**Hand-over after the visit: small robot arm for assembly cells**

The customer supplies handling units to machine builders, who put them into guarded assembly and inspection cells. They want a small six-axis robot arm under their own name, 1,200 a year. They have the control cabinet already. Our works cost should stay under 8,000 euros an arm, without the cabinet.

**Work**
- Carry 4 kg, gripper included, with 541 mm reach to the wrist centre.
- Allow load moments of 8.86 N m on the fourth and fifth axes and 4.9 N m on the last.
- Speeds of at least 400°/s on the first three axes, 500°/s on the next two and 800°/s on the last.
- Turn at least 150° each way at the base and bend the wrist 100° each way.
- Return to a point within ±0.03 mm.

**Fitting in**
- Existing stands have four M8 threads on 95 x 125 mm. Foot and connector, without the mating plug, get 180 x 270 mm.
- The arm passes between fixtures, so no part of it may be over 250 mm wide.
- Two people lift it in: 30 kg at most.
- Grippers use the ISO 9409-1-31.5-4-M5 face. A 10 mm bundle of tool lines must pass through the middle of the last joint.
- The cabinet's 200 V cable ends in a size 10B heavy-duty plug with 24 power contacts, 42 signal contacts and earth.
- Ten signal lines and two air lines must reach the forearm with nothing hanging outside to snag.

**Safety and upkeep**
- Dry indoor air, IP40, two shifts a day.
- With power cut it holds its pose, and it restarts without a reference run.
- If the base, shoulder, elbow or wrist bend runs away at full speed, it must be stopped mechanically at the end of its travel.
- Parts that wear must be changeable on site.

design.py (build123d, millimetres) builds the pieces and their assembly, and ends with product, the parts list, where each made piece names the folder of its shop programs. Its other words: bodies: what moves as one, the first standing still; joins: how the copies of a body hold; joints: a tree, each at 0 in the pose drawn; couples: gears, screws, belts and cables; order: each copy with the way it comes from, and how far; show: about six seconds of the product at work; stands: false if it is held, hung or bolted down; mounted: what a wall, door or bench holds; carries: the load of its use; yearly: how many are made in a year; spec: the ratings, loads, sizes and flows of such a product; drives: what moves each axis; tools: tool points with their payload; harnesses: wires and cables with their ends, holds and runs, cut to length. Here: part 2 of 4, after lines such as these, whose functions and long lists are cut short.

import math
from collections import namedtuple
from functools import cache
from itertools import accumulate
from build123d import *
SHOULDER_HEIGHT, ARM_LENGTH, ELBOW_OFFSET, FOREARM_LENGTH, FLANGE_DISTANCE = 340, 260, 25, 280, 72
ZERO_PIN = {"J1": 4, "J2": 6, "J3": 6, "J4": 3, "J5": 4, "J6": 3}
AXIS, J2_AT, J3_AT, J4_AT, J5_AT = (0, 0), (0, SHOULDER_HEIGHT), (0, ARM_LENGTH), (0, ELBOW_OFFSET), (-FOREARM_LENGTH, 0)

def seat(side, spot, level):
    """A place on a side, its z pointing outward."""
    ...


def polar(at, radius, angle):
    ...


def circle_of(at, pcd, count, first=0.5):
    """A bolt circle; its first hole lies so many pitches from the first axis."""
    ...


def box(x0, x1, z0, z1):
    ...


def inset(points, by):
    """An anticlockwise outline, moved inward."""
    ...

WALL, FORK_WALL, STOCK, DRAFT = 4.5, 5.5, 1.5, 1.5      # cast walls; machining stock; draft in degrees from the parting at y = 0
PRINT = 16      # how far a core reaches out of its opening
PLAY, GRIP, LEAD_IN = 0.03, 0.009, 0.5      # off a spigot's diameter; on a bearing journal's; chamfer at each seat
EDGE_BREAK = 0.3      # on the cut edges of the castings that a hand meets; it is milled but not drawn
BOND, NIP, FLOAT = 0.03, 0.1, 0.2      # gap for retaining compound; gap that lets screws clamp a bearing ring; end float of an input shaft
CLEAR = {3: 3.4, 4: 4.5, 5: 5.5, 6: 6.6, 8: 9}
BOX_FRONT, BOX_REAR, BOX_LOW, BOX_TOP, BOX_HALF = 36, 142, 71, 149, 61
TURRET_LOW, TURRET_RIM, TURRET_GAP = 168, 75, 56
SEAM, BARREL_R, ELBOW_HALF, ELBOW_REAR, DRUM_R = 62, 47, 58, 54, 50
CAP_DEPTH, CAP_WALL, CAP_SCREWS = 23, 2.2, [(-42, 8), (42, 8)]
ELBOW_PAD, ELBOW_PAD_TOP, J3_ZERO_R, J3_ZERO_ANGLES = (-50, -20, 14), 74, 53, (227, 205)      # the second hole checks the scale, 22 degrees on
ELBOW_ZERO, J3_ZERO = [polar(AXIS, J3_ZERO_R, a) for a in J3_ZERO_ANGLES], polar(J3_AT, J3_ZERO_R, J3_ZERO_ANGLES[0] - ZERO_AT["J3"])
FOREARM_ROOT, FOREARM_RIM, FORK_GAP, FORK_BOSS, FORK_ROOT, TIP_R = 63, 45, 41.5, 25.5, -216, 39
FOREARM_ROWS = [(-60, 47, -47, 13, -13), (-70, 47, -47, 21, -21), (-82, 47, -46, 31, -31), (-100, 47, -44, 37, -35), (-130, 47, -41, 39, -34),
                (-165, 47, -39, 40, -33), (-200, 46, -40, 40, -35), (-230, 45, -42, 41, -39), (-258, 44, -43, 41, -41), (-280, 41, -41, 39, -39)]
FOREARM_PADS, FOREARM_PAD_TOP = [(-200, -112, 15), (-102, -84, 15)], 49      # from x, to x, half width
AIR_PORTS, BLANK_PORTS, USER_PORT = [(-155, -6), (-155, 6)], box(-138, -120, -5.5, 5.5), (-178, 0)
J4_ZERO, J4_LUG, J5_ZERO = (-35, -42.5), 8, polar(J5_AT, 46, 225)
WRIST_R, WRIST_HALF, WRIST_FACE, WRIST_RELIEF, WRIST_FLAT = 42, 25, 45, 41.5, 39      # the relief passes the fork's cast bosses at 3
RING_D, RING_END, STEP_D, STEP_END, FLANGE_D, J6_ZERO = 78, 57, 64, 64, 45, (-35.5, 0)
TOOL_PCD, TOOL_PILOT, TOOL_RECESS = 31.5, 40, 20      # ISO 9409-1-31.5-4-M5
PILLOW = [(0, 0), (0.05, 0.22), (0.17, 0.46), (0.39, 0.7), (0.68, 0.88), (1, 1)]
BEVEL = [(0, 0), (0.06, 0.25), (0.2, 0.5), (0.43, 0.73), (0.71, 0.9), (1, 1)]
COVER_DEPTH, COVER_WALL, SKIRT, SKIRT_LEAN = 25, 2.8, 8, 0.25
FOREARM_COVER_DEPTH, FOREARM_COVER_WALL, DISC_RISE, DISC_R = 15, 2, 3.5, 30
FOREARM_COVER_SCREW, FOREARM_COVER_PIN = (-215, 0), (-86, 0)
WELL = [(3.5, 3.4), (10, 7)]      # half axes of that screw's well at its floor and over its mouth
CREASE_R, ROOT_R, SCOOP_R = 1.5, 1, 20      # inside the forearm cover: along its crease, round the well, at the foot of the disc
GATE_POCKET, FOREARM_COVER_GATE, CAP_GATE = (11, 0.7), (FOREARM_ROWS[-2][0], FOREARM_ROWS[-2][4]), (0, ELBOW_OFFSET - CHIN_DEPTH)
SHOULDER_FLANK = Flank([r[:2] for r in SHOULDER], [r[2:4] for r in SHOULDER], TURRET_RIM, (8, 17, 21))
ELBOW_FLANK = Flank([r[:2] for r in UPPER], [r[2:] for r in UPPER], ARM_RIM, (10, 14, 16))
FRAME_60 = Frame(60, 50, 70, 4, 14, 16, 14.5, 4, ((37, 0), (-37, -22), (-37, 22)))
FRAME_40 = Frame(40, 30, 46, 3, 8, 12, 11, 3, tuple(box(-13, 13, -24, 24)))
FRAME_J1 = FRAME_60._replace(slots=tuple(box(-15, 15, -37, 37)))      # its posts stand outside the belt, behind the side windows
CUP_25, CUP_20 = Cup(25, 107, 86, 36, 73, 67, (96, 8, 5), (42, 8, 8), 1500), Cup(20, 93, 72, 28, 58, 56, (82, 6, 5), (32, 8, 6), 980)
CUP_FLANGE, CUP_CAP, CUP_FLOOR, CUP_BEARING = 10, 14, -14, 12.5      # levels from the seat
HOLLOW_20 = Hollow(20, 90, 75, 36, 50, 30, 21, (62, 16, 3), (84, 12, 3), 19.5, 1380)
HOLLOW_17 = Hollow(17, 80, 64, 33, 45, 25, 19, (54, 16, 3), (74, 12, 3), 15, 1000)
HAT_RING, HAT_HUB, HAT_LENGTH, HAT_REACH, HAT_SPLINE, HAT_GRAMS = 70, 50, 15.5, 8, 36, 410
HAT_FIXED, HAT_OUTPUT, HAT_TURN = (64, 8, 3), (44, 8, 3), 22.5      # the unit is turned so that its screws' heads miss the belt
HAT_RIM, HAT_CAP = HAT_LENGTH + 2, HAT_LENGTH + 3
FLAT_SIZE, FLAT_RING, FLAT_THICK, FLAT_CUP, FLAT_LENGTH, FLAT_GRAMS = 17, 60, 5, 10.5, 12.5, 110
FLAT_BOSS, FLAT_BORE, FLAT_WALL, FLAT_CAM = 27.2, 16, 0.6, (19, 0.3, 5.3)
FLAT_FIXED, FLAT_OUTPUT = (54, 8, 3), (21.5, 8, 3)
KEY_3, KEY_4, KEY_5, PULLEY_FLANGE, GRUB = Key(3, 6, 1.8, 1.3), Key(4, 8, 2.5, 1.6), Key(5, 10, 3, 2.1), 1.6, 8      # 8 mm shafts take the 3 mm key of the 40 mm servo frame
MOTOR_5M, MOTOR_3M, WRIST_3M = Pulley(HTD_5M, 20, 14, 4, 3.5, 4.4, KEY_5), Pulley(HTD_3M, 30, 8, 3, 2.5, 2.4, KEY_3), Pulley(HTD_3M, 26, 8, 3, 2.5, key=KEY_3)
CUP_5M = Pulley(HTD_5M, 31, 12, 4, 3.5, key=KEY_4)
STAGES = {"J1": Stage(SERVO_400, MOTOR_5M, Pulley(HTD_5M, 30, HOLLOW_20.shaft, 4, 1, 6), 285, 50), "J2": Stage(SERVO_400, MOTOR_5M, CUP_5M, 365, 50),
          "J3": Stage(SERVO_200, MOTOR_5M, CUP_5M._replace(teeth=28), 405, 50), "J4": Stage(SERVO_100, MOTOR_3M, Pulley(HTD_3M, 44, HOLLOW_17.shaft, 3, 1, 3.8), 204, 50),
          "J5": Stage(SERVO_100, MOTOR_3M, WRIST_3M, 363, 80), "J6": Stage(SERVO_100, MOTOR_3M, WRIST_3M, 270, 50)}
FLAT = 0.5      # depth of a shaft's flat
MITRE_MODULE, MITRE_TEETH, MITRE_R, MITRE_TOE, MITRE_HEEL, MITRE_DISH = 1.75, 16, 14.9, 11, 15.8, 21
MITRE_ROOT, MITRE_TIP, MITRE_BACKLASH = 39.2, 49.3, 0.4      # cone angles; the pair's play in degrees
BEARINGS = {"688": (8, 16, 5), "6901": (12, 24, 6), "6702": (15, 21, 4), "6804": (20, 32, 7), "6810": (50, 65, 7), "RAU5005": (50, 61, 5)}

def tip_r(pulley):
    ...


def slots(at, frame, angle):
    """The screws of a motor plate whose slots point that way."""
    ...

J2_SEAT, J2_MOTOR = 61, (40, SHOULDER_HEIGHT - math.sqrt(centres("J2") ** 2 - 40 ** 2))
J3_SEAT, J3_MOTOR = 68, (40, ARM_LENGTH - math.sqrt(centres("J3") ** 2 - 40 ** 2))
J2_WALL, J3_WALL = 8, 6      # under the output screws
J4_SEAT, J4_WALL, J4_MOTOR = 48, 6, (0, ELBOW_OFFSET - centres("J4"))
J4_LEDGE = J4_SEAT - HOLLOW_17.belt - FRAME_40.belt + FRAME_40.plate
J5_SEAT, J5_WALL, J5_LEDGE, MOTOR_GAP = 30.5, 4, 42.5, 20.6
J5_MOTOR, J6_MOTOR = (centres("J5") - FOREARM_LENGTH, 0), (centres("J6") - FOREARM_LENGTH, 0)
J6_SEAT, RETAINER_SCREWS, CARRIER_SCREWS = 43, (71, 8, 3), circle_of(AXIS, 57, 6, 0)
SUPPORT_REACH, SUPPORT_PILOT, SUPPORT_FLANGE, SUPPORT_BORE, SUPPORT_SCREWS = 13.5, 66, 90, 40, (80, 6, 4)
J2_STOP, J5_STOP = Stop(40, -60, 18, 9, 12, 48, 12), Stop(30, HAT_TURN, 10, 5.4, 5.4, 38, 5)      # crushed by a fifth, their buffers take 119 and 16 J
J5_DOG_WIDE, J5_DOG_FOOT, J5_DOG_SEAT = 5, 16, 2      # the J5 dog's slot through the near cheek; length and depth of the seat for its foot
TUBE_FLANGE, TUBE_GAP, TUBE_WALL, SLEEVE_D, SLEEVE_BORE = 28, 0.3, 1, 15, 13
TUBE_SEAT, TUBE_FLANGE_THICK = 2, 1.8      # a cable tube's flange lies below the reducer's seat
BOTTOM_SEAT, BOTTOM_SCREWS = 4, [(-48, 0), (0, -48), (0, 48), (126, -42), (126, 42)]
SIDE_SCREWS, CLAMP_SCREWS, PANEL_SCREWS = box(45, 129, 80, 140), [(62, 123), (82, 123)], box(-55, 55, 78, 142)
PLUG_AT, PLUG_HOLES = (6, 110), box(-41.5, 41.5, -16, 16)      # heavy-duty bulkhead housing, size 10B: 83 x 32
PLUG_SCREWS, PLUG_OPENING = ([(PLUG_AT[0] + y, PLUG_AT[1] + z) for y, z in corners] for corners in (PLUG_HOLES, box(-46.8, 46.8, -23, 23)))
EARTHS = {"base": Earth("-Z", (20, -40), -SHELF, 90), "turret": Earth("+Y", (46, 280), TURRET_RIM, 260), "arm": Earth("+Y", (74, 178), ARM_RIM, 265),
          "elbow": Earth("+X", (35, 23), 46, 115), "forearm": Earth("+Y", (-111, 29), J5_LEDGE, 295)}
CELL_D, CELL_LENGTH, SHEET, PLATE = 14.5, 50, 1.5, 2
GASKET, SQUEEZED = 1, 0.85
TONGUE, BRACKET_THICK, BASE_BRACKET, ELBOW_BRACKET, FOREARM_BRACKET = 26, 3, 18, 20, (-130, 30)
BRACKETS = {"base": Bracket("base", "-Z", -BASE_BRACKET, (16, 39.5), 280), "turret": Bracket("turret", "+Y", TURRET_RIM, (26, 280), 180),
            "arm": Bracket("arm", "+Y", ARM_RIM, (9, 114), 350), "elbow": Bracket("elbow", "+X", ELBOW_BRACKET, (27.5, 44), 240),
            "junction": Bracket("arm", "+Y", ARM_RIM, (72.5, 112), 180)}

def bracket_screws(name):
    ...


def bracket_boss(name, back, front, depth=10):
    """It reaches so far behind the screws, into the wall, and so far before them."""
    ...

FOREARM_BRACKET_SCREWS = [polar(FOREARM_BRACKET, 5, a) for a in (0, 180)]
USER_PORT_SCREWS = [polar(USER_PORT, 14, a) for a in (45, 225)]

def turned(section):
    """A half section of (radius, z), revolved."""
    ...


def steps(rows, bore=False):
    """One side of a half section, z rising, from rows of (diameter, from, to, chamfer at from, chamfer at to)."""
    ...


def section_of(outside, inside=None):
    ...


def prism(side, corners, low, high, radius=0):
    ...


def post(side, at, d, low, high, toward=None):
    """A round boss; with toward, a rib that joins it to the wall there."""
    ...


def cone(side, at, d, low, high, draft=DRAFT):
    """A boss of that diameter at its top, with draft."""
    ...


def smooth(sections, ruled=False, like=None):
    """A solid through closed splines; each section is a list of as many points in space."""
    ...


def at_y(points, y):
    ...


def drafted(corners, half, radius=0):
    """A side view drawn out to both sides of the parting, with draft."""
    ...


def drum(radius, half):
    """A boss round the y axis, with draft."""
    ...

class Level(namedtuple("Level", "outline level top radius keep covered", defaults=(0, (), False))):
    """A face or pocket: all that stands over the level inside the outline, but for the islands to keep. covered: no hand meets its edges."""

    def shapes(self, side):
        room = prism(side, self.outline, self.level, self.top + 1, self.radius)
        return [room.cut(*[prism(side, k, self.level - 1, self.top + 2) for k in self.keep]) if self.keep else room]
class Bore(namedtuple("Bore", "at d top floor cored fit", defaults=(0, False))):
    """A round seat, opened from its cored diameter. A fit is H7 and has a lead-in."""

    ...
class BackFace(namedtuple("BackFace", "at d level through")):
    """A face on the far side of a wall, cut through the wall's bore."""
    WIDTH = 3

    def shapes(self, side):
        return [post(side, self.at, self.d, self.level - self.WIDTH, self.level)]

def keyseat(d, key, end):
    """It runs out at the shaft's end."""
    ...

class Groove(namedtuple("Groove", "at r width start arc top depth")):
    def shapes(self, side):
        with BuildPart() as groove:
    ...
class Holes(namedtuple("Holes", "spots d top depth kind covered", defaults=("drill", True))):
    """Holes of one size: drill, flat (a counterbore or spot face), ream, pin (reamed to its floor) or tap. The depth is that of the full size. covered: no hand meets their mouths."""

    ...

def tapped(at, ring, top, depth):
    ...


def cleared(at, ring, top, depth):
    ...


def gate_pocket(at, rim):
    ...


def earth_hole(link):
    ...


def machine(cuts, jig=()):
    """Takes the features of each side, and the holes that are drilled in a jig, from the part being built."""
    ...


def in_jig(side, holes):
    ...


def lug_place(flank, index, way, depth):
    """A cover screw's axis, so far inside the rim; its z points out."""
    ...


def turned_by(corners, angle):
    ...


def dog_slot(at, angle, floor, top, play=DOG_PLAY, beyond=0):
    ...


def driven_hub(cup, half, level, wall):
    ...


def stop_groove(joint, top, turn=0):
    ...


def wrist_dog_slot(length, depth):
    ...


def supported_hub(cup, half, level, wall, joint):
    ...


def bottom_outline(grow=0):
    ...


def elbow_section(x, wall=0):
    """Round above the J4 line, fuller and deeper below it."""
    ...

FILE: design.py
def j4_lug(x0, x1, lift=0):
    """It stands out under the near side, at the seam, for J4's zeroing pin."""
    y, z = J4_ZERO
    return drafted(box(x0, x1, lift + z - 4.3, lift + z + 14), 4 - y, 2).split(Plane.XZ)


@cache
def elbow_skin():
    with BuildPart() as skin:
        add([body := smooth([elbow_section(-SEAM - 3.5 + (ELBOW_REAR + SEAM + 7) * k / 20) for k in range(21)]), hub := drum(DRUM_R, ELBOW_HALF + STOCK)])
        fillet(new_edges(body, hub, combined=skin.part), 5)
        add(drafted(box(-SEAM - 2 * STOCK, ELBOW_REAR + 2 * STOCK, -90, 110), ELBOW_HALF + 5), mode=Mode.INTERSECT)
        add([*[cone("-Y", at, 12, 5, 52) for at in ELBOW_ZERO], j4_lug(0.3 - SEAM - 2 * STOCK, 18 - SEAM, ELBOW_OFFSET)])
        add(drafted(box(*ELBOW_PAD[:2], 60, ELBOW_PAD_TOP + STOCK), ELBOW_PAD[2]))
    return skin.part


def elbow_recess():
    return cone("-Y", AXIS, CUP_20.body + 4, J3_SEAT - CUP_20.reach + 2 + STOCK, ELBOW_HALF + 5, -DRAFT)


@cache
def elbow_room():
    front = J4_WALL + STOCK - J4_SEAT
    with BuildPart() as room:
        add(smooth([elbow_section(front + (ELBOW_REAR + PRINT - front) * k / 20, WALL) for k in range(21)]))
        add(prism("-Y", [(front + 4, -47), (front + 4, -15), (3 - SEAM, -15)], -17, 17, 3))      # cores the chin out
        add(post("-Y", AXIS, CUP_20.body + 14, J3_SEAT - CUP_20.reach - J3_WALL - STOCK, ELBOW_HALF), mode=Mode.SUBTRACT)
        add([post("+X", (y, z), 8, front - 1, STOCK - J4_LEDGE, (y * 1.9, z)) for y, z in slots(J4_MOTOR, FRAME_40, 90)], mode=Mode.SUBTRACT)
        add([post("+X", at, 9, ELBOW_REAR - 10, ELBOW_REAR + STOCK) for at in CAP_SCREWS], mode=Mode.SUBTRACT)
        _, (y, z), level, _ = EARTHS["elbow"]
        add(post("+X", (y, z), 10, level - 14, level + STOCK, (1.2 * y, z)), mode=Mode.SUBTRACT)
        add(bracket_boss("elbow", 20, 2.9), mode=Mode.SUBTRACT)
        add(post("+Y", AXIS, BEARINGS["6810"][1] - 5, 34, ELBOW_HALF + PRINT))
        add([post("-X", J4_AT, HOLLOW_17.pilot - 2 * STOCK, 30, SEAM), post("-X", J4_AT, HOLLOW_17.spline + 1, J4_SEAT + STOCK, SEAM + PRINT)])
    return room.part


ELBOW_CUTS = {
    "+X": [Level(box(-80, 80, -85, 105), ELBOW_REAR, ELBOW_REAR + 2 * STOCK), gate_pocket(CAP_GATE, ELBOW_REAR), Holes(CAP_SCREWS, 3, ELBOW_REAR, 7, "tap"),
           Holes(slots(J4_MOTOR, FRAME_40, 90), 12, STOCK - J4_LEDGE, STOCK, "flat"), Holes([*bracket_screws("elbow"), BRACKETS["elbow"].at], 11, ELBOW_BRACKET + STOCK, STOCK, "flat"),
           Holes([EARTHS["elbow"].at], 12, EARTHS["elbow"].level + STOCK, STOCK, "flat"), earth_hole("elbow")],
    "-X": [Level(box(-80, 80, -60, 105), SEAM, SEAM + 2 * STOCK), Bore(J4_AT, HOLLOW_17.ring + 2, SEAM, SEAM - 4, HOLLOW_17.spline + 1),
           Bore(J4_AT, HOLLOW_17.spline + 4, SEAM - 4, J4_SEAT, HOLLOW_17.pilot - 2 * STOCK), Bore(J4_AT, HOLLOW_17.pilot, J4_SEAT, J4_SEAT - J4_WALL - 2, HOLLOW_17.pilot - 2 * STOCK, True),
           BackFace(J4_AT, HOLLOW_17.fixed[0] + 8, J4_SEAT - J4_WALL, HOLLOW_17.pilot), cleared(J4_AT, HOLLOW_17.fixed, J4_SEAT, J4_WALL),
           Holes([(J4_ZERO[0], J4_ZERO[1] + ELBOW_OFFSET)], ZERO_PIN["J4"], SEAM, 7, "ream")],
    "-Y": driven_hub(CUP_20, ELBOW_HALF, J3_SEAT, J3_WALL) + [Holes(ELBOW_ZERO, ZERO_PIN["J3"], ELBOW_HALF, 13, "ream")],
    "+Y": supported_hub(CUP_20, ELBOW_HALF, J3_SEAT, J3_WALL, "J3"),
    "+Z": [Level(box(-75, 5, -40, 40), ELBOW_PAD_TOP, ELBOW_PAD_TOP + STOCK), Holes([(-26, -8), (-26, 8)], 4, ELBOW_PAD_TOP, 10, "tap", covered=False)]}
ELBOW_JIG = [*in_jig("+X", Holes(slots(J4_MOTOR, FRAME_40, 90), 3, -J4_LEDGE, 6.5, "tap")), *in_jig("+X", Holes(bracket_screws("elbow"), 3, ELBOW_BRACKET, 6, "tap"))]


@cache
def elbow_casting():
    return elbow_skin().cut(elbow_recess()).cut(elbow_room())


def make_elbow_housing():
    with BuildPart() as elbow:
        add(elbow_casting())
        machine(ELBOW_CUTS, ELBOW_JIG)
    return elbow.part


# ================================================================ forearm
J4_OUTPUT = J4_SEAT + HOLLOW_17.length


def forearm_section(x, top, low, rim_top, rim_low, half, wall=0):
    """Two arcs between the flat sides."""
    arcs, ends = [], []
    for crest, rim in ((top, rim_top), (low, rim_low)):
        sag, up = abs(crest - rim), math.copysign(1, crest)
        radius = (FOREARM_RIM ** 2 + sag ** 2) / (2 * sag)
        ends.append(crest - up * (radius - math.sqrt((radius - wall) ** 2 - half ** 2)))
        arcs.append(Edge.make_three_point_arc((x, -up * half, ends[-1]), (x, 0, crest - up * wall), (x, up * half, ends[-1])))
    return Wire([arcs[0], Edge.make_line((x, half, ends[0]), (x, half, ends[1])), arcs[1], Edge.make_line((x, -half, ends[1]), (x, -half, ends[0]))])


@cache
def forearm_skin():
    half = FOREARM_RIM + STOCK
    with BuildPart() as skin:
        add(Solid.make_loft([forearm_section(*row, half) for row in FOREARM_ROWS]))
        add(drafted(box(-400, 2 * STOCK - 0.2 - FOREARM_ROOT, -70, 70), half + 5), mode=Mode.INTERSECT)
        revolve(Face(forearm_section(*FOREARM_ROWS[-1], half)).split(Plane.XY), Axis((-FOREARM_LENGTH, 0, 0), (0, -1, 0)), 180)
        add([drafted(box(x0, x1, 40, FOREARM_PAD_TOP + STOCK + 0.5), wide) for x0, x1, wide in FOREARM_PADS])
        add([j4_lug(-FOREARM_ROOT - J4_LUG, 2 * STOCK - 0.5 - FOREARM_ROOT), cone("-Y", J5_ZERO, 10, 0, half - 0.5), cone("-Y", polar(J5_ZERO, 7, 45), 15, 0, half - 0.8)])
    return skin.part


TRUNNION_D = BEARINGS["6810"][1]


def fork_prints(floor):
    """They core the J5 unit's seat down to that floor, and the far cheek right through."""
    return [post("-Y", J5_AT, HAT_RING - 2 * STOCK, floor, FOREARM_RIM + PRINT), post("+Y", J5_AT, TRUNNION_D - 2 * STOCK, 0, FOREARM_RIM + PRINT)]


@cache
def forearm_gap():
    """Wide enough behind the bosses for the wrist's ring to swing in."""
    with BuildPart() as gap:
        add(prism("+Z", box(-400, FORK_ROOT, -FORK_GAP, FORK_GAP), -70, 70, 36))
        for side in ("-Y", "+Y"):
            add([post(side, J5_AT, 2 * TIP_R - 1, FORK_BOSS - STOCK, FOREARM_RIM), prism(side, box(-FOREARM_LENGTH, FORK_ROOT, -9, 9), 34, FOREARM_RIM)], mode=Mode.SUBTRACT)
        add(post("-Y", J5_AT, HAT_HUB - 2, -J5_SEAT - 5, J5_SEAT + 5))
        add(fork_prints(J5_SEAT + STOCK))
    return gap.part


@cache
def forearm_room(wall=WALL):
    root = -J4_OUTPUT - 10
    with BuildPart() as room:
        add(Solid.make_loft([forearm_section(*row, FOREARM_RIM + PRINT, wall) for row in FOREARM_ROWS[2:8]]))
        add(prism("-Y", box(FORK_ROOT + 6, root, -50, 50), -70, 70, 14), mode=Mode.INTERSECT)
        for side, (x, _) in (("-Y", J5_MOTOR), ("+Y", J6_MOTOR)):
            add([prism(side, box(x - 19, x + 19, low, low + 30), J5_LEDGE - 9, J5_LEDGE + STOCK, 2) for low in (MOTOR_GAP - STOCK, STOCK - MOTOR_GAP - 30)], mode=Mode.SUBTRACT)
        x, z = FOREARM_BRACKET
        add(prism("+Y", box(x - 10, EARTHS["forearm"].at[0] + 6, z - 5.5, 50), J5_LEDGE - 9, J5_LEDGE + STOCK, 2), mode=Mode.SUBTRACT)
        add(post("-X", AXIS, HOLLOW_17.ring - 2 * STOCK, FOREARM_ROOT - PRINT, J4_OUTPUT - STOCK))
        add(turned([(0, -5), (11.5, -5), (11.5, 4), (20, 11), (0, 11)]).moved(seat("-X", AXIS, J4_OUTPUT)))
    return room.part


def forearm_side(motor, *seats):
    x = motor[0]
    return [Level(box(-350, -35, -80, 80), FOREARM_RIM, FOREARM_RIM + STOCK), Level(box(x - 23, x + 26, -29, 29), J5_LEDGE, FOREARM_RIM, 3.5, covered=True),
            Level(box(x - 22.5, x + 24, -MOTOR_GAP, MOTOR_GAP), J5_LEDGE - 10, J5_LEDGE, 3.2, covered=True), gate_pocket(FOREARM_COVER_GATE, FOREARM_RIM), *seats,
            BackFace(J5_AT, 2 * TIP_R + 1, FORK_BOSS, seats[-1].d), Holes([*slots(motor, FRAME_40, 0)], 3, J5_LEDGE, 6.5, "tap"),
            Holes([FOREARM_COVER_SCREW], 3, FOREARM_RIM, 7.5, "tap"), Holes([FOREARM_COVER_PIN], 3, FOREARM_RIM, 4, "ream")]


FOREARM_CUTS = {
    "-Y": forearm_side(J5_MOTOR, Bore(J5_AT, HAT_RING, FOREARM_RIM, J5_SEAT, HAT_HUB - 2, True), Bore(J5_AT, HAT_HUB + 1, J5_SEAT, FORK_BOSS - 2, HAT_HUB - 2))
    + [wrist_dog_slot(J5_DOG_FOOT, J5_DOG_SEAT), wrist_dog_slot(J5_STOP.dog, 5.5), Holes([J5_ZERO], ZERO_PIN["J5"], FOREARM_RIM, 4.5, "ream", covered=False)],
    "+Y": forearm_side(J6_MOTOR, Bore(J5_AT, TRUNNION_D, FOREARM_RIM, FORK_BOSS - 2, TRUNNION_D - 2 * STOCK, True))
    + [Level(box(FOREARM_BRACKET[0] - 14, EARTHS["forearm"].at[0] + 10, 15, 35), J5_LEDGE, FOREARM_RIM, 3.5, covered=True),
       Holes(FOREARM_BRACKET_SCREWS, 3, J5_LEDGE, 6, "tap"), earth_hole("forearm")],
    "+X": [Level(box(-80, 80, -80, 80), -FOREARM_ROOT, 2 * STOCK - FOREARM_ROOT), Bore(AXIS, HOLLOW_17.ring, -FOREARM_ROOT, -J4_OUTPUT, TUBE_FLANGE - 5, True),
           Bore(AXIS, TUBE_FLANGE, -J4_OUTPUT, -J4_OUTPUT - TUBE_SEAT, TUBE_FLANGE - 5, True), Holes([J4_ZERO], ZERO_PIN["J4"], -FOREARM_ROOT, J4_LUG, "ream")],
    "+Z": [Level(box(-230, -55, -45, 45), FOREARM_PAD_TOP, FOREARM_PAD_TOP + STOCK + 0.5), Holes(AIR_PORTS + BLANK_PORTS, 5, FOREARM_PAD_TOP, 10, "tap"),
           Holes([USER_PORT], 14, FOREARM_PAD_TOP, 7), Holes(USER_PORT_SCREWS, 3, FOREARM_PAD_TOP, 9.5, "tap"), Holes([(-88, -8), (-88, 8)], 4, FOREARM_PAD_TOP, 6, "tap", covered=False)]}
HAT_SCREWS = Holes(circle_of(J5_AT, *HAT_FIXED[:2], 0), HAT_FIXED[2], J5_SEAT, 6, "tap")
FOREARM_JIG = [*in_jig("+X", tapped(AXIS, HOLLOW_17.output, -J4_OUTPUT, 7)), *in_jig("-Y", HAT_SCREWS)]


@cache
def forearm_casting():
    return forearm_skin().cut(forearm_gap()).cut(forearm_room())


def make_forearm():
    with BuildPart() as forearm:
        add(forearm_casting())
        machine(FOREARM_CUTS, FOREARM_JIG)
    return forearm.part


# ================================================================ covers
def pillow(rim, crown, start, depth, way, profile, like=None):
    return smooth([at_y([(a + (c - a) * f, b + (d - b) * f) for (a, b), (c, d) in zip(rim, crown)], way * (start + depth * g)) for f, g in profile], like=like)


def side_cover_body(flank, way, wall=0):
    """A skirt with draft under a dome with a flat crown; with wall, the room inside."""
    shoulder = inset(flank.rim, wall + SKIRT_LEAN)
    skirt = smooth([at_y(inset(flank.rim, wall), way * (flank.level - (wall > 0))), at_y(shoulder, way * (flank.level + SKIRT))], True, flank.rim)
    return skirt.fuse(pillow(shoulder, inset(flank.crown, wall / 4), flank.level + SKIRT, COVER_DEPTH - SKIRT - wall, way, PILLOW, flank.rim))


SINK = {3: 6.9, 4: 9.2}      # countersinks for ISO 10642


def countersink(d):
    return turned([(0, -5), (CLEAR[d] / 2, -5), (CLEAR[d] / 2, (CLEAR[d] - SINK[d]) / 2), (SINK[d] / 2 + 0.6, 0.6), (0, 0.6)])


def cover_screws(flank, way):
    return [lug_place(flank, k, way, SKIRT_LEAN / 2) for k in flank.lugs]


def side_cover(flank, way):
    hole = countersink(3)
    with BuildPart() as cover:
        add(side_cover_body(flank, way))
        add(side_cover_body(flank, way, COVER_WALL), mode=Mode.SUBTRACT)
        with Locations(*cover_screws(flank, way)):
            add(hole, mode=Mode.SUBTRACT)
    return cover.part


def make_shoulder_belt_cover():
    return side_cover(SHOULDER_FLANK, -1)


def make_shoulder_cable_cover():
    return side_cover(SHOULDER_FLANK, 1)


def make_elbow_belt_cover():
    return side_cover(ELBOW_FLANK, -1)


def make_elbow_cable_cover():
    return side_cover(ELBOW_FLANK, 1)


def forearm_outline(by, nose, tail):
    """The forearm cover's rim or crown: set in by so much at top and bottom, at the nose and at the tail."""
    rows = [(x - 0.4 * tail * (k == 0), top - by, low + by) for k, (x, _, _, top, low) in enumerate(FOREARM_ROWS[3:])]
    tip = [(-FOREARM_LENGTH - (TIP_R - nose) * math.sin(a), (TIP_R - by) * math.cos(a)) for a in (math.pi * k / 6 for k in range(1, 6))]
    back = [(-83 - tail * 0.7, 30 - by), (-71 - tail, 18 - by * 0.6)]
    return [(-67 - tail, 0), *back[::-1], *[(x, top) for x, top, _ in rows], *tip, *[(x, low) for x, _, low in rows[::-1]], *[(x, -z) for x, z in back]]


def forearm_cover_body(way, wall=0):
    """A bevelled lid, scooped down behind a disc over the wrist pulley, with a well for its screw; with wall, the room inside."""
    side, flat = "-Y" if way < 0 else "+Y", FOREARM_RIM + FOREARM_COVER_DEPTH - wall
    with BuildPart() as scoop:
        with BuildSketch(Plane.XZ) as half:
            Polygon((DISC_R - 5, flat + DISC_RISE + 1), foot := (DISC_R + 18, flat), (240, flat), (240, flat + DISC_RISE + 1), align=None)
            fillet(half.vertices().sort_by_distance((*foot, 0))[0], SCOOP_R - FOREARM_COVER_WALL + wall)
        revolve(axis=Axis.Z)
    with BuildPart() as body:
        start = FOREARM_RIM - 0.3 * (wall > 0)
        add(pillow(inset(forearm_outline(0, 0, 0), wall), inset(forearm_outline(16, 17, 24), wall / 4), start, flat + DISC_RISE - start, way, BEVEL))
        add(scoop.part.moved(seat(side, J5_AT, 0) * Rot(0, 0, 90)), mode=Mode.SUBTRACT)
        crease = [e for e in body.edges().filter_by(GeomType.BSPLINE) if -0.1 < way * e.center().Y - flat < DISC_RISE - 0.1]
        fillet(crease, CREASE_R + FOREARM_COVER_WALL - wall)
        for level, (long, high) in zip((FOREARM_RIM + FOREARM_COVER_WALL - wall, flat + 0.5), WELL):
            with BuildSketch(Plane(seat(side, FOREARM_COVER_SCREW, level))):
                Ellipse(long + wall * (0.6 if level > flat else 0.8), high + wall * 0.8)
        loft(mode=Mode.SUBTRACT)
        if wall:
            fillet(body.faces().filter_by(Plane.XZ).sort_by_distance(seat(side, FOREARM_COVER_PIN, flat).position)[0].inner_wires().edges(), ROOT_R)
    return body.part


def forearm_cover_boss(way):
    """It fits over a dowel, so that the cover can't turn about its one screw."""
    high = FOREARM_COVER_DEPTH - FOREARM_COVER_WALL + 0.3
    return turned([(1.65, 0), (2.65, 0), (2.85, high), (1.53, high)]).moved(seat("-Y" if way < 0 else "+Y", FOREARM_COVER_PIN, FOREARM_RIM))


def forearm_cover_hole(way):
    return post("-Y" if way < 0 else "+Y", FOREARM_COVER_SCREW, CLEAR[3], FOREARM_RIM - 1, FOREARM_RIM + FOREARM_COVER_WALL)


def forearm_cover(way):
    with BuildPart() as cover:
        add(forearm_cover_body(way))
        add([forearm_cover_body(way, FOREARM_COVER_WALL), forearm_cover_hole(way)], mode=Mode.SUBTRACT)
        add(forearm_cover_boss(way))
    return cover.part


def make_j5_belt_cover():
    return forearm_cover(-1)


def make_j6_belt_cover():
    return forearm_cover(1)


def cap_body(wall=0):
    """The elbow's rear cap, with a scallop for each screw; with wall, the room inside."""
    start = ELBOW_REAR - 0.3 * (wall > 0)
    with BuildPart() as body:
        add(smooth([elbow_section(start + (ELBOW_REAR + CAP_DEPTH - wall - start) * g, wall + (12 - 0.7 * wall) * f) for f, g in PILLOW]))
        for y, z in CAP_SCREWS:
            with BuildSketch(Plane.YZ.offset(ELBOW_REAR + CAP_WALL - wall)):
                SlotCenterPoint((y * 1.2, z), (y, z), 6.6 + 2 * wall)
            extrude(amount=CAP_DEPTH, taper=-2, mode=Mode.SUBTRACT)
    return body.part


def cap_holes():
    return [post("+X", at, CLEAR[3], ELBOW_REAR - 1, ELBOW_REAR + CAP_WALL) for at in CAP_SCREWS]


def make_elbow_cap():
    with BuildPart() as cap:
        add(cap_body())
        add([cap_body(CAP_WALL), *cap_holes()], mode=Mode.SUBTRACT)
    return cap.part


# ================================================================ turned pieces but for the wrist's
# Rows of the outside and of the bore, as steps() takes them; then what is milled from each side, and what is drilled in a jig.
Round = namedtuple("Round", "outside inside cuts jig", defaults=(None, {}, ()))


def round_piece(sizes):
    with BuildPart() as piece:
        with BuildSketch(Plane.XZ):
            Polygon(*section_of(sizes.outside, sizes.inside), align=None)
        revolve(axis=Axis.Z)
        machine(sizes.cuts, sizes.jig)
    return piece.part


def shaft_flat(d, z0, z1):
    return Level(box(-d - 6, d + 6, z0, z1), d / 2 - FLAT, d / 2)


def pulley_levels(pulley):
    """From the middle of the teeth: the end of the hub, the back of the flange, and the free end."""
    half = pulley.belt.width / 2 + 0.5
    return -half - PULLEY_FLANGE - pulley.hub, -half - PULLEY_FLANGE, half


def end_screw(pulley):
    """Its seat on the web: a motor's pulley has the web at its free end, the others at their flange."""
    low, _, half = pulley_levels(pulley)
    return seat("+Z", AXIS, half) if pulley.hub else seat("-Z", AXIS, -low)


def grub_seats(pulley, level):
    low, _, half = pulley_levels(pulley)
    return [seat(side, (0, (low - half) / 2), level) for side in ("+X", "+Y")]


def pulley_sizes(pulley):
    """Each pulley has one flange; the two of a belt have theirs on opposite sides."""
    r, (low, back, half), key, bore = round(tip_r(pulley), 2), pulley_levels(pulley), pulley.key, pulley.bore
    if not key:
        lip, grub = half - pulley.web, Holes([], pulley.screw, 0, round(r - bore / 2 + 3.8), "tap")
        return Round([(2 * r + 3, low, -half), (2 * r, -half, half, 0, 0.3)], [(bore, low, lip, 0.3, 0), (bore - 4, lip, half)], jig=[(at, grub) for at in grub_seats(pulley, r + 1.5)])
    side, mouth, floor = ("-Z", -low, pulley.web - half) if pulley.hub else ("+Z", half, low + pulley.web)
    keyway = Level(box(0, bore / 2 - key.seat + key.wide + key.corner, -key.wide / 2, key.wide / 2), floor, mouth, key.corner)
    return Round([*[(2 * r - 4, low, back)] * (pulley.hub > 0), (2 * r + 3, back, -half), (2 * r, -half, half, 0, 0.3)], None, {side: [keyway, Bore(AXIS, bore, mouth, floor, 0, True)]},
                 [(end_screw(pulley), Holes([], CLEAR[pulley.screw], 0, pulley.web + 1))])

def tooth_gap(belt, r, tool=0):
    """Half of the gap about +x: its root, both ends of the straight flank, and where the tip radius meets the rim; with tool, the path of a cutter of that radius."""
    root, across = (r - belt.depth + belt.root, 0), 90 + belt.flare
    beside = Vector(polar(root, belt.root + belt.tip, across))
    ahead = beside.dot(Vector(polar(AXIS, 1, belt.flare)))
    tip = polar(tuple(beside), math.sqrt(ahead ** 2 + (r - belt.tip) ** 2 - beside.length ** 2) - ahead, belt.flare)
    return [polar(root, belt.root - tool, 180), polar(root, belt.root - tool, across), polar(tip, -belt.tip - tool, across), tuple(v * (r + tool) / (r - belt.tip) for v in tip)]


def toothed_pulley(pulley):
    sizes, belt = pulley_sizes(pulley), pulley.belt
    d, low, high, *_ = sizes.outside[-1]
    root, foot, shoulder, rim = tooth_gap(belt, d / 2)
    with BuildSketch() as gap:
        with BuildLine():
            Line(foot, shoulder)
            RadiusArc(shoulder, rim, -belt.tip)
            Line(rim, (d / 2 + belt.pitch, 0))
            mirror(about=Plane.XZ)
            ThreePointArc(foot, root, (foot[0], -foot[1]))
        make_face()
    with BuildPart() as wheel:
        add(round_piece(sizes))
        with BuildSketch(Plane.XY.offset(low)):
            with PolarLocations(0, pulley.teeth, 180 / pulley.teeth):
                add(gap.sketch)
        extrude(amount=high - low, mode=Mode.SUBTRACT)
        if pulley.key:
            add(countersink(pulley.screw).moved(end_screw(pulley)), mode=Mode.SUBTRACT)
    return wheel.part


def make_motor_pulley_5m():
    return toothed_pulley(MOTOR_5M)


def make_motor_pulley_3m():
    return toothed_pulley(MOTOR_3M)


def make_j1_pulley():
    return toothed_pulley(STAGES["J1"].driven)


def make_j2_pulley():
    return toothed_pulley(STAGES["J2"].driven)


def make_j3_pulley():
    return toothed_pulley(STAGES["J3"].driven)


def make_j4_pulley():
    return toothed_pulley(STAGES["J4"].driven)


def make_wrist_pulley():
    return toothed_pulley(WRIST_3M)


CORD, CORD_GROOVE, WRIST_O_RING = 1.5, 1.2, 40      # O-ring under each input cap
CUP_SEAL, HAT_SEAL = (12, 19, 3), (10, 16, 4)      # lip seals on the input shafts
CUP_SEAL_SEAT = CUP_BEARING + BEARINGS["6901"][2] + 2 * FLOAT + CUP_SEAL[2]


def o_ring_bore(cup):
    return cup.spigot + 8


def o_ring_groove(bore, level):
    return Groove(AXIS, (bore + CORD) / 2, 2, 0, 360, level, CORD_GROOVE)


def input_cap_sizes(cup):
    _, outside, wide = BEARINGS["6901"]
    lip = CUP_BEARING + wide + FLOAT
    top = CUP_SEAL_SEAT + 0.9
    return Round([(cup.flange - 1, CUP_FLANGE, CUP_CAP, 0.3, 0.3), (cup.spigot + 8, CUP_CAP, lip - 2, 0, 1), (outside + 10, lip - 2, top, 0, 0.5)],
                 [(cup.spigot, CUP_FLANGE, CUP_BEARING, LEAD_IN, 0), (outside, CUP_BEARING, lip, 0.3, 0), (CUP_SEAL[1], lip, CUP_SEAL_SEAT, 0.3, 0), (CUP_SEAL[0] + 2, CUP_SEAL_SEAT, top)],
                 {"-Z": [cleared(AXIS, cup.fixed, -CUP_FLANGE, CUP_CAP - CUP_FLANGE), o_ring_groove(o_ring_bore(cup), -CUP_FLANGE)]})


def make_j2_input_cap():
    return round_piece(input_cap_sizes(CUP_25))


def make_j3_input_cap():
    return round_piece(input_cap_sizes(CUP_20))


CUP_BELT, CUP_CAM = TURRET_RIM + FRAME_60.belt - J2_SEAT, (14, -6, 9)      # the wave generator's bore, from, to
END_SCREW, END_THREAD = 10, 9      # length of a pulley's end screw; depth of its thread in the shaft


def shaft_end(pulley, belt):
    return belt - pulley_levels(pulley)[0] - pulley.web


def end_hole(pulley, end):
    return in_jig("+Z", Holes([AXIS], pulley.screw, end, END_THREAD, "tap"))


CUP_END = shaft_end(CUP_5M, CUP_BELT)
INPUT_SHAFT = Round([(8 + GRIP, CUP_FLOOR - 5, CUP_FLOOR, 0.4, 0), (10.5, CUP_FLOOR, CUP_CAM[1]), (CUP_CAM[0] - PLAY, *CUP_CAM[1:], 0.4, 0), (15.5, CUP_CAM[2], CUP_BEARING),
                     (12 + GRIP, CUP_BEARING, CUP_BEARING + 6.2), (12 - PLAY, CUP_BEARING + 6.2, CUP_END, 0, 0.4)],
                    None, {"+X": [shaft_flat(CUP_CAM[0], CUP_CAM[1] - 1, CUP_CAM[1] + 10), keyseat(12, CUP_5M.key, CUP_END)]}, end_hole(CUP_5M, CUP_END))


def make_input_shaft():
    return round_piece(INPUT_SHAFT)


HAT_BELT, HAT_NOSE, HAT_BEARING, HAT_CAM = J5_LEDGE + FRAME_40.belt - J5_SEAT, 3, 7.5, (8, -5, 2)
HAT_END = shaft_end(WRIST_3M, HAT_BELT)
WRIST_CAP = Round([(24, HAT_NOSE, HAT_LENGTH - 2, 0.5, 0), (HAT_SPLINE - 1 - PLAY, HAT_LENGTH - 2, HAT_LENGTH, 0.4, 0), (HAT_RING - 0.4, HAT_LENGTH, HAT_RIM), (HAT_FIXED[0] - 7, HAT_RIM, HAT_CAP)],
                  [(BEARINGS["688"][1] + BOND, HAT_NOSE, HAT_CAP - 1, 0.3, 0), (13.5, HAT_CAP - 1, HAT_CAP)],
                  {"-Z": [cleared(AXIS, HAT_FIXED, -HAT_LENGTH, HAT_RIM - HAT_LENGTH), o_ring_groove(WRIST_O_RING, -HAT_LENGTH)]})
WRIST_SHAFT = Round([(HAT_CAM[0] - PLAY, *HAT_CAM[1:], 0.4, 0), (HAT_SEAL[0], HAT_CAM[2], HAT_BEARING, 0, 0.3), (8 + GRIP, HAT_BEARING, HAT_CAP - 0.8), (8 - PLAY, HAT_CAP - 0.8, HAT_END, 0, 0.4)],
                    None, {"+X": [shaft_flat(8, HAT_CAM[1] - 3, HAT_CAM[1] + 4), keyseat(8, WRIST_3M.key, HAT_END)]}, end_hole(WRIST_3M, HAT_END))


def make_wrist_input_cap():
    return round_piece(WRIST_CAP)


def make_wrist_input_shaft():
    return round_piece(WRIST_SHAFT)


SUPPORT_END, SUPPORT_THICK = -SUPPORT_REACH - BEARINGS["6810"][2], 4
SUPPORT_HUB = Round([(BEARINGS["6810"][0] + GRIP, SUPPORT_END, -SUPPORT_REACH, LEAD_IN, 0), (54, -SUPPORT_REACH, -6), (SUPPORT_PILOT - PLAY, -6, 0, LEAD_IN, 0), (SUPPORT_FLANGE, 0, SUPPORT_THICK, 0.3, 0.3)],
                    [(SUPPORT_BORE, SUPPORT_END, SUPPORT_THICK, LEAD_IN, LEAD_IN)],
                    {"+Z": [cleared(AXIS, SUPPORT_SCREWS, SUPPORT_THICK, SUPPORT_THICK), Level(box(J2_STOP.r - 3.5, SUPPORT_FLANGE, -3.5, 3.5), -0.5, SUPPORT_THICK, 3.4),
                            dog_slot(AXIS, 180 - J2_STOP.angle, -0.5, SUPPORT_THICK, 0.3, 6)]})      # notches for the zeroing pin and the stop dog
BARB = (SUPPORT_BORE + 0.7, SUPPORT_END - 2.2, SUPPORT_END - 0.2, 0.8, 0)      # it snaps out behind the hub
HUB_SLEEVE = Round([BARB, (SUPPORT_BORE + 0.08, BARB[2], SUPPORT_THICK), (SUPPORT_BORE + 6, SUPPORT_THICK, SUPPORT_THICK + 2, 0, 0.5)],
                   [(SUPPORT_BORE - 4, BARB[1], SUPPORT_THICK + 2, 0.8, 2)])


def make_support_hub():
    return round_piece(SUPPORT_HUB)


def make_hub_sleeve():
    return round_piece(HUB_SLEEVE)


SNAP, SNAP_LAND, SNAP_WIDTH, BUSH_NOSE = 0.35, 1.4, 2, 2.5      # the groove for a tube's bush: depth, distance from the end, width


def tube_sizes(hollow):
    """It shields the harness from the fast hollow shaft; its flange is bonded onto the floor of its seat in the link with retaining compound."""
    d, low, high = hollow.bore - 2 * TUBE_GAP, -hollow.length - TUBE_SEAT, hollow.belt + 9
    neck, land = low + TUBE_FLANGE_THICK, high - SNAP_LAND
    return Round([(TUBE_FLANGE - BOND, low, neck, 0.3, 0), (d, neck, land - SNAP_WIDTH), (d - 2 * SNAP, land - SNAP_WIDTH, land), (d, land, high, 0, 0.3)],
                 [(d - 2 * TUBE_WALL, low, high, 1.5, 0)])


def bush_sizes(hollow):
    """It caps the tube's free end, so that the harness rubs on no steel edge; its lip snaps into the tube's groove."""
    (*_, (floor, start, land), (d, _, end, *_)), ((bore, *_),) = tube_sizes(hollow)[:2]
    low, catch, high = start + 0.2, land - 0.2, end + BUSH_NOSE
    return Round([(d + 2.2, low, high, 0, 0.4)], [(floor + 0.05, low, catch, 0.6, 0), (d + 0.1, catch, end), (bore - 0.1, end, high, 0, 1)])


def make_j1_cable_tube():
    return round_piece(tube_sizes(HOLLOW_20))


def make_j4_cable_tube():
    return round_piece(tube_sizes(HOLLOW_17))


def make_j1_tube_bush():
    return round_piece(bush_sizes(HOLLOW_20))


def make_j4_tube_bush():
    return round_piece(bush_sizes(HOLLOW_17))


# ---------------------------------------------------------------- wrist: these pieces have their z along J6, from the wrist centre, and their x up
J5_OUTPUT, J6_OUTPUT = J5_SEAT - HAT_REACH, J6_SEAT + FLAT_LENGTH
WRIST_BACK, WRIST_ROOM, GREASE_PLUGS = -38, 51, [(6, 4), (-12, -3.5)]      # one fills the gear case, the other vents it
WRIST_ZERO, WRIST_ZERO_FACE = (J5_ZERO[1], -FOREARM_LENGTH - J5_ZERO[0]), 16
WRIST_EDGE = [(RING_D / 2, WRIST_FACE - EDGE_BREAK), (RING_D / 2 - EDGE_BREAK, WRIST_FACE)]      # broken at the retainer's seam
WRIST_CUTS = {
    "+Y": [Level(box(-70, 70, -70, 0), WRIST_HALF, WRIST_R), Bore(AXIS, 2 * WRIST_RELIEF, WRIST_R, WRIST_HALF), Bore(AXIS, WRIST_ROOM, WRIST_HALF, J5_WALL - J5_OUTPUT, 0, True),
           Holes(CARRIER_SCREWS, 3, WRIST_HALF, 7.5, "tap")],
    "-Y": [Level(box(-70, 70, -70, 0), WRIST_HALF, WRIST_R), Bore(AXIS, 2 * WRIST_RELIEF, WRIST_R, WRIST_HALF), Bore(AXIS, HAT_HUB, WRIST_HALF, J5_OUTPUT, 0, True),
           cleared(AXIS, HAT_OUTPUT, J5_OUTPUT, J5_WALL), stop_groove("J5", WRIST_HALF, -90),
           Bore(WRIST_ZERO, 12, 31, WRIST_ZERO_FACE), Holes([WRIST_ZERO], ZERO_PIN["J5"], WRIST_ZERO_FACE, 8, "ream")],
    "+X": [Level(box(-45, 45, -45, 16), WRIST_FLAT, WRIST_R), Holes(GREASE_PLUGS, 5, WRIST_FLAT, 14, "tap")]}
# The sleeve's tail runs in a bearing beside the back seal. The gear's two bearings stand against a shoulder, under a keeper that the circular spline traps.
SLEEVE_SEAL, TAIL_BEARING, KEEPER_D, KEEPER_THICK = (SLEEVE_D, MITRE_DISH, 3), WRIST_BACK + 5, 47, 1.9
KEEPER_SEAT, TAIL_SEAT = J6_SEAT - KEEPER_THICK, TAIL_BEARING + BEARINGS["6702"][2]
GEAR_SEAT = KEEPER_SEAT - 2 * BEARINGS["6804"][2]
WRIST_BORE = [(BEARINGS["6702"][1], WRIST_BACK, TAIL_SEAT + FLOAT, LEAD_IN, 0), (SLEEVE_D + 4, TAIL_SEAT + FLOAT, 12), (2 * MITRE_R + 0.6, 12, GEAR_SEAT),
              (BEARINGS["6804"][1], GEAR_SEAT, KEEPER_SEAT - NIP, 0, 0.3), (KEEPER_D, KEEPER_SEAT - NIP, J6_SEAT), (FLAT_RING, J6_SEAT, WRIST_FACE, 0, 0.3)]
SPLINE_SCREWS = [at for at in circle_of(AXIS, *FLAT_FIXED[:2], 0) if abs(at[1]) < WRIST_HALF]      # six of its eight holes lie over metal
WRIST_JIG = [*in_jig("+Z", tapped(AXIS, RETAINER_SCREWS, WRIST_FACE, 7)), *in_jig("+Z", Holes(SPLINE_SCREWS, 3, J6_SEAT, 8, "tap"))]


def wrist_blank():
    """A ball about the wrist centre that runs out into the ring's seat."""
    with BuildPart() as blank:
        with BuildSketch(Plane.XZ):
            with BuildLine():
                back = (math.sqrt(WRIST_R ** 2 - WRIST_BACK ** 2), WRIST_BACK)
                RadiusArc(back, (WRIST_R, 0), -WRIST_R)
                Polyline((WRIST_R, 0), *WRIST_EDGE, *steps(WRIST_BORE, True)[::-1], back)
            make_face()
        revolve(axis=Axis.Z)
    return blank.part


def make_wrist_housing():
    with BuildPart() as wrist:
        add(wrist_blank())
        machine(WRIST_CUTS, WRIST_JIG)
    return wrist.part


# The flange's crossed roller bearing lies round the flexspline's cup. The retainer clamps its outer ring on a spacer, which centres both on the circular spline.
# Its inner ring is pressed home on the flange's shoulder with high-strength retaining compound, so that it cannot rock in the snap ring's play
J6_BEARING, SEAL, RETAINER_HEAD, SPACER_D = 52, (FLANGE_D, 52, 4), RING_END - 3.2, 65
RETAINER_GAP = 0.4      # the retainer stands clear of the housing, so that its screws load the bearing's ring alone
(J6_BORE, J6_OUTSIDE, _), J6_END = BEARINGS["RAU5005"], J6_BEARING + BEARINGS["RAU5005"][2]
SKIRT_END, SHOULDER_END = J6_BEARING - 1.9, J6_END + 1.5
SEAL_SEAT, CIRCLIP, CIRCLIP_GROOVE = SHOULDER_END + 0.5 + SEAL[2], (48.5, 53, 0.75), 0.8
SCALLOPS = [Level(turned_by(box(RETAINER_SCREWS[0] / 2 - 3.3, RING_D / 2 + 6, -3.3, 3.3), 360 * (k + 0.5) / RETAINER_SCREWS[1]), RETAINER_HEAD, RING_END, 3.2)
            for k in range(RETAINER_SCREWS[1])]      # the screws' heads lie open at the ring's rim
SPACER = Round([(SPACER_D - PLAY, WRIST_FACE, J6_BEARING, 0, 0.3)], [(FLAT_RING, WRIST_FACE, SKIRT_END, 0.3, 0), (J6_OUTSIDE - 4, SKIRT_END, J6_BEARING)])
RETAINER = Round([(RING_D, WRIST_FACE + RETAINER_GAP, RING_END, 0.3, 0.5), (STEP_D, RING_END, STEP_END, 0, 2)],
                 [(SPACER_D, WRIST_FACE + RETAINER_GAP, J6_BEARING + 0.3, LEAD_IN, 0), (J6_OUTSIDE, J6_BEARING + 0.3, J6_END, 0.3, 0), (J6_OUTSIDE - 4, J6_END, SEAL_SEAT - SEAL[2]),
                  (SEAL[1], SEAL_SEAT - SEAL[2], SEAL_SEAT, 0.3, 0), (FLANGE_D + 1, SEAL_SEAT, STEP_END)],
                 {"+Z": [*SCALLOPS, cleared(AXIS, RETAINER_SCREWS, RETAINER_HEAD, RETAINER_HEAD - WRIST_FACE), Holes([J6_ZERO], ZERO_PIN["J6"], RING_END, 6, "ream")]})
SLEEVE_END, RECESS_FLOOR = FLANGE_DISTANCE - 5, FLANGE_DISTANCE - 4
TOOL_FLANGE = Round([(J6_BORE + GRIP, SKIRT_END, J6_BEARING - CIRCLIP_GROOVE, 0.3, 0), (CIRCLIP[0], J6_BEARING - CIRCLIP_GROOVE, J6_BEARING), (J6_BORE + GRIP, J6_BEARING, J6_END),
                     (J6_BORE + 3.4, J6_END, SHOULDER_END), (FLANGE_D, SHOULDER_END, FLANGE_DISTANCE - 3, 0, 1), (TOOL_PILOT, FLANGE_DISTANCE - 3, FLANGE_DISTANCE, 0, 0.4)],
                    [(J6_BORE - 4, SKIRT_END, J6_OUTPUT - 1.2), (FLAT_BOSS, J6_OUTPUT - 1.2, J6_OUTPUT, 0.3, 0), (SLEEVE_D, J6_OUTPUT, SLEEVE_END, 0.3, 0),
                     (SLEEVE_D - 1, SLEEVE_END, RECESS_FLOOR), (TOOL_RECESS, RECESS_FLOOR, FLANGE_DISTANCE, 0, LEAD_IN)],
                    {"+Z": [tapped(AXIS, (TOOL_PCD, 4, 5), FLANGE_DISTANCE, 8), Holes([(TOOL_PCD / 2, 0)], 5, FLANGE_DISTANCE, 6, "ream")], "-Z": [tapped(AXIS, FLAT_OUTPUT, -J6_OUTPUT, 6.5)]})
SLEEVE_PRESS = 0.04
WRIST_SLEEVE = Round([(SLEEVE_D + GRIP, WRIST_BACK + 0.5, J6_OUTPUT, LEAD_IN, 0), (SLEEVE_D + SLEEVE_PRESS, J6_OUTPUT, SLEEVE_END, 0, 0.3)], [(SLEEVE_BORE, WRIST_BACK + 0.5, SLEEVE_END)])


def make_bearing_retainer():
    return round_piece(RETAINER)


def make_bearing_spacer():
    return round_piece(SPACER)


def make_tool_flange():
    return round_piece(TOOL_FLANGE)


def make_wrist_sleeve():
    return round_piece(WRIST_SLEEVE)


def mitre_flank(cone_angle):
    """The way from the apex along a tooth's flank, a spherical involute of 20 degrees; the gap lies about +x."""
    base = math.asin(math.sin(math.pi / 4) * math.cos(math.radians(20)))

    def unrolled(angle):
        return math.acos(math.cos(angle) / math.cos(base)) / math.sin(base) - math.acos(math.tan(base) / math.tan(angle)) if angle > base else 0
    angle = math.radians(cone_angle)
    turn = math.radians(90 / MITRE_TEETH + MITRE_BACKLASH / 4) + unrolled(angle) - unrolled(math.pi / 4)
    return Vector(math.sin(angle) * math.cos(turn), math.sin(angle) * math.sin(turn), math.cos(angle))


def mitre_section(sizes):
    """The blank's half section, with the tip cone turned on its first step."""
    slope = math.tan(math.radians(MITRE_TIP))
    return [(MITRE_TOE * slope, MITRE_TOE), (MITRE_R, MITRE_R / slope), *section_of(sizes.outside, sizes.inside)[1:]]


def mitre(sizes):
    rays = [mitre_flank(a) for a in (MITRE_ROOT, 41.6, 43, 45, 47, 48.5, MITRE_TIP + 1)]
    with BuildPart() as gap:
        for z in (MITRE_TOE - 2, MITRE_HEEL):
            with BuildSketch(Plane.XY.offset(z)):
                with BuildLine():
                    left, right = ([(r.X * z / r.Z, way * r.Y * z / r.Z) for r in rays] for way in (1, -1))
                    Spline(left[1:])
                    Spline(right[1:])
                    Polyline(left[1], left[0], right[0], right[1])
                    Line(left[-1], right[-1])
                make_face()
        loft(ruled=True)
    with BuildPart() as gear:
        add(turned(mitre_section(sizes)))
        with PolarLocations(0, MITRE_TEETH, 0 if sizes is MITRE_GEAR else 180 / MITRE_TEETH):
            add(gap.part, mode=Mode.SUBTRACT)
        machine(sizes.cuts, sizes.jig)
    return gear.part


# The pinion is one piece with its shaft. Its carrier shuts the gear case, and is the wrist's trunnion in the far cheek. Both have their z along J5.
PINION_BEARING, PINION_END = 19, J5_SEAT + HAT_END
CARRIER_SEAT, CARRIER_HEAD, CARRIER_BEARING, CARRIER_TAIL = PINION_BEARING + BEARINGS["6901"][2], WRIST_HALF + 3.5, 33, 43
CARRIER_SEAL, CARRIER_END = CARRIER_SEAT + 1 + HAT_SEAL[2], CARRIER_TAIL + BEARINGS["688"][2]
CARRIER_O_RING, CARRIER_GROOVE = WRIST_ROOM - 2 * CORD, (WRIST_ROOM - 2 * CORD_GROOVE, PINION_BEARING + 2, PINION_BEARING + 4)
# A snap ring holds the trunnion's bearing on its shoulder. The bearing covers the carrier's screws; two notches let a puller's hooks under it
CARRIER_CLIP, PULLER_R, PULLER_HALF = CARRIER_BEARING + BEARINGS["6810"][2], 17, 3.5
CLIP_GROOVE, TRUNNION_END = (CIRCLIP[0], CARRIER_CLIP, CARRIER_CLIP + CIRCLIP_GROOVE), CARRIER_CLIP + 3
PULLER_NOTCHES = [Level(turned_by(box(PULLER_R, TRUNNION_D / 2, -PULLER_HALF, PULLER_HALF), angle), CARRIER_HEAD + 1, TRUNNION_END, 3.2) for angle in (90, 270)]
MITRE_PINION = Round([(2 * MITRE_R, MITRE_TOE, PINION_BEARING - 1), (15.5, PINION_BEARING - 1, PINION_BEARING), (12 + GRIP, PINION_BEARING, CARRIER_SEAT, 0, 0.3),
                      (HAT_SEAL[0], CARRIER_SEAT, CARRIER_TAIL, 0, 0.4), (8 + GRIP, CARRIER_TAIL, CARRIER_END), (8 - PLAY, CARRIER_END, PINION_END, 0, 0.4)], None,
                     {"+X": [keyseat(8, WRIST_3M.key, PINION_END)], "-Z": [Bore(AXIS, MITRE_DISH, -MITRE_TOE, -MITRE_TOE - 2.2)]}, end_hole(WRIST_3M, PINION_END))
PINION_CARRIER = Round([(WRIST_ROOM - PLAY, PINION_BEARING, CARRIER_GROOVE[1], LEAD_IN, 0), CARRIER_GROOVE, (WRIST_ROOM - PLAY, CARRIER_GROOVE[2], WRIST_HALF),
                        (BEARINGS["6810"][1] - 1, WRIST_HALF, CARRIER_HEAD), (53, CARRIER_HEAD, CARRIER_BEARING),
                        (BEARINGS["6810"][0] + GRIP, CARRIER_BEARING, CARRIER_CLIP), CLIP_GROOVE, (BEARINGS["6810"][0] + GRIP, CLIP_GROOVE[2], TRUNNION_END, 0, LEAD_IN),
                        (24, TRUNNION_END, CARRIER_END, 0, 0.5)],
                       [(BEARINGS["6901"][1], PINION_BEARING, CARRIER_SEAT, 0.3, 0), (21, CARRIER_SEAT, CARRIER_SEAT + 0.5), (HAT_SEAL[1], CARRIER_SEAT + 0.5, CARRIER_SEAL, 0.3, 0),
                        (13.5, CARRIER_SEAL, CARRIER_TAIL), (BEARINGS["688"][1], CARRIER_TAIL, CARRIER_END, 0, 0.3)],
                       {"+Z": [Holes(CARRIER_SCREWS, 6, CARRIER_BEARING, CARRIER_BEARING - CARRIER_HEAD, "flat"), Holes(CARRIER_SCREWS, CLEAR[3], CARRIER_HEAD, CARRIER_HEAD - WRIST_HALF + 0.5),
                               *PULLER_NOTCHES]})
# The gear is the reducer's hollow input shaft. Its sealed bearings, and a seal in its dish, part the gear case from the reducer.
GEAR_SEAL, GEAR_CAM = MITRE_HEEL + 3.4, (FLAT_CAM[0] - PLAY, J6_SEAT + FLAT_CAM[1], J6_SEAT + FLAT_CAM[2], 0, 0.3)
MITRE_GEAR = Round([(2 * MITRE_R, MITRE_TOE, GEAR_SEAL + 2), (23.5, GEAR_SEAL + 2, GEAR_SEAT), (BEARINGS["6804"][0] + GRIP, GEAR_SEAT, GEAR_CAM[1]), GEAR_CAM],
                   [(MITRE_DISH, MITRE_TOE, GEAR_SEAL), (SLEEVE_D + 1, GEAR_SEAL, GEAR_CAM[2])], {"+X": [shaft_flat(FLAT_CAM[0], GEAR_CAM[1], GEAR_CAM[2] + 2)]})


def make_mitre_pinion():
    return mitre(MITRE_PINION)


def make_mitre_gear():
    return mitre(MITRE_GEAR)


def make_pinion_carrier():
    return round_piece(PINION_CARRIER)


def make_bearing_keeper(thick=KEEPER_THICK):
    return round_piece(Round([(KEEPER_D - 0.4, 0, thick)], [(BEARINGS["6804"][1] - 3, 0, thick)]))


# ================================================================ plates and brackets
def plate(corners, radius, thick, holes=(), slotted=(), windows=()):
    """A flat piece; holes and slots as (spots, diameter), windows as (spot, width, height, corner)."""
    with BuildPart() as flat:
        with BuildSketch() as outline:
            Polygon(*corners, align=None)
            if radius:
                fillet(outline.vertices(), radius)
            for spots, d in holes:
                with Locations(*spots):
                    Circle(d / 2, mode=Mode.SUBTRACT)
            for spots, d in slotted:
                with Locations(*spots):
                    SlotCenterToCenter(2, d, mode=Mode.SUBTRACT)
            for spot, *sizes in windows:
                with Locations(spot):
                    RectangleRounded(*sizes, mode=Mode.SUBTRACT)
        extrude(amount=thick)
    return flat.part


PLATE_SIDES = {FRAME_40: [(-22, -28), (22, -28)], FRAME_60: [(-44, -30), (30, -30), (30, -8), (44, -8)],
               FRAME_J1: [(-46, -8), (-30, -8), (-30, -30), (-21, -43.5), (21, -43.5), (30, -30)]}
PLATE_EYE = ([(-38, 0)], 6)


def motor_plate_blank(frame):
    corners = PLATE_SIDES[frame] + [(x, -y) for x, y in PLATE_SIDES[frame][::-1]]
    return plate(corners, 4, frame.plate, [([AXIS], frame.pilot + 0.3), *[PLATE_EYE] * (frame is FRAME_J1)], [(frame.slots, CLEAR[frame.screw])])


def motor_plate_holes(frame):
    return in_jig("+Z", tapped(AXIS, (frame.pcd, 4, frame.screw), frame.plate, frame.plate + 2))


def motor_plate(frame):
    with BuildPart() as slide:
        add(motor_plate_blank(frame))
        machine({}, motor_plate_holes(frame))
    return slide.part


def make_j1_motor_plate():
    return motor_plate(FRAME_J1)


def make_motor_plate_60():
    return motor_plate(FRAME_60)


def make_motor_plate_40():
    return motor_plate(FRAME_40)


SIDE_OUTLINE, PANEL_OUTLINE = box(BOX_FRONT + 2, BOX_REAR - 1, BOX_LOW + 1.5, BOX_TOP - 1.5), box(1 - BOX_HALF, BOX_HALF - 1, BOX_LOW + 2, BOX_TOP - 2)
SIDE_GASKET = (SIDE_OUTLINE, 4, GASKET, [(SIDE_SCREWS, CLEAR[4])], (), [((87, 109.5), 72, 53, 5)])
PANEL_GASKET = (PANEL_OUTLINE, 4, GASKET, [(PANEL_SCREWS, CLEAR[4])], (), [(PLUG_AT, 94, 46, 4)])


def make_side_plate():
    return plate(SIDE_OUTLINE, 4, PLATE, [(SIDE_SCREWS, CLEAR[4]), (CLAMP_SCREWS, CLEAR[3])])


def make_rear_panel():
    return plate(PANEL_OUTLINE, 4, PLATE, [(PANEL_SCREWS, CLEAR[4]), (PLUG_SCREWS, CLEAR[4])], windows=[(PLUG_AT, 66, 35, 2)])


def make_far_plate():
    return plate(SIDE_OUTLINE, 4, PLATE, [(SIDE_SCREWS, CLEAR[4])])


def make_side_gasket():
    return plate(*SIDE_GASKET)


def make_panel_gasket():
    return plate(*PANEL_GASKET)


def make_bottom_plate():
    return plate(bottom_outline(), 5.5, SHEET, [(BOTTOM_SCREWS, CLEAR[4])])
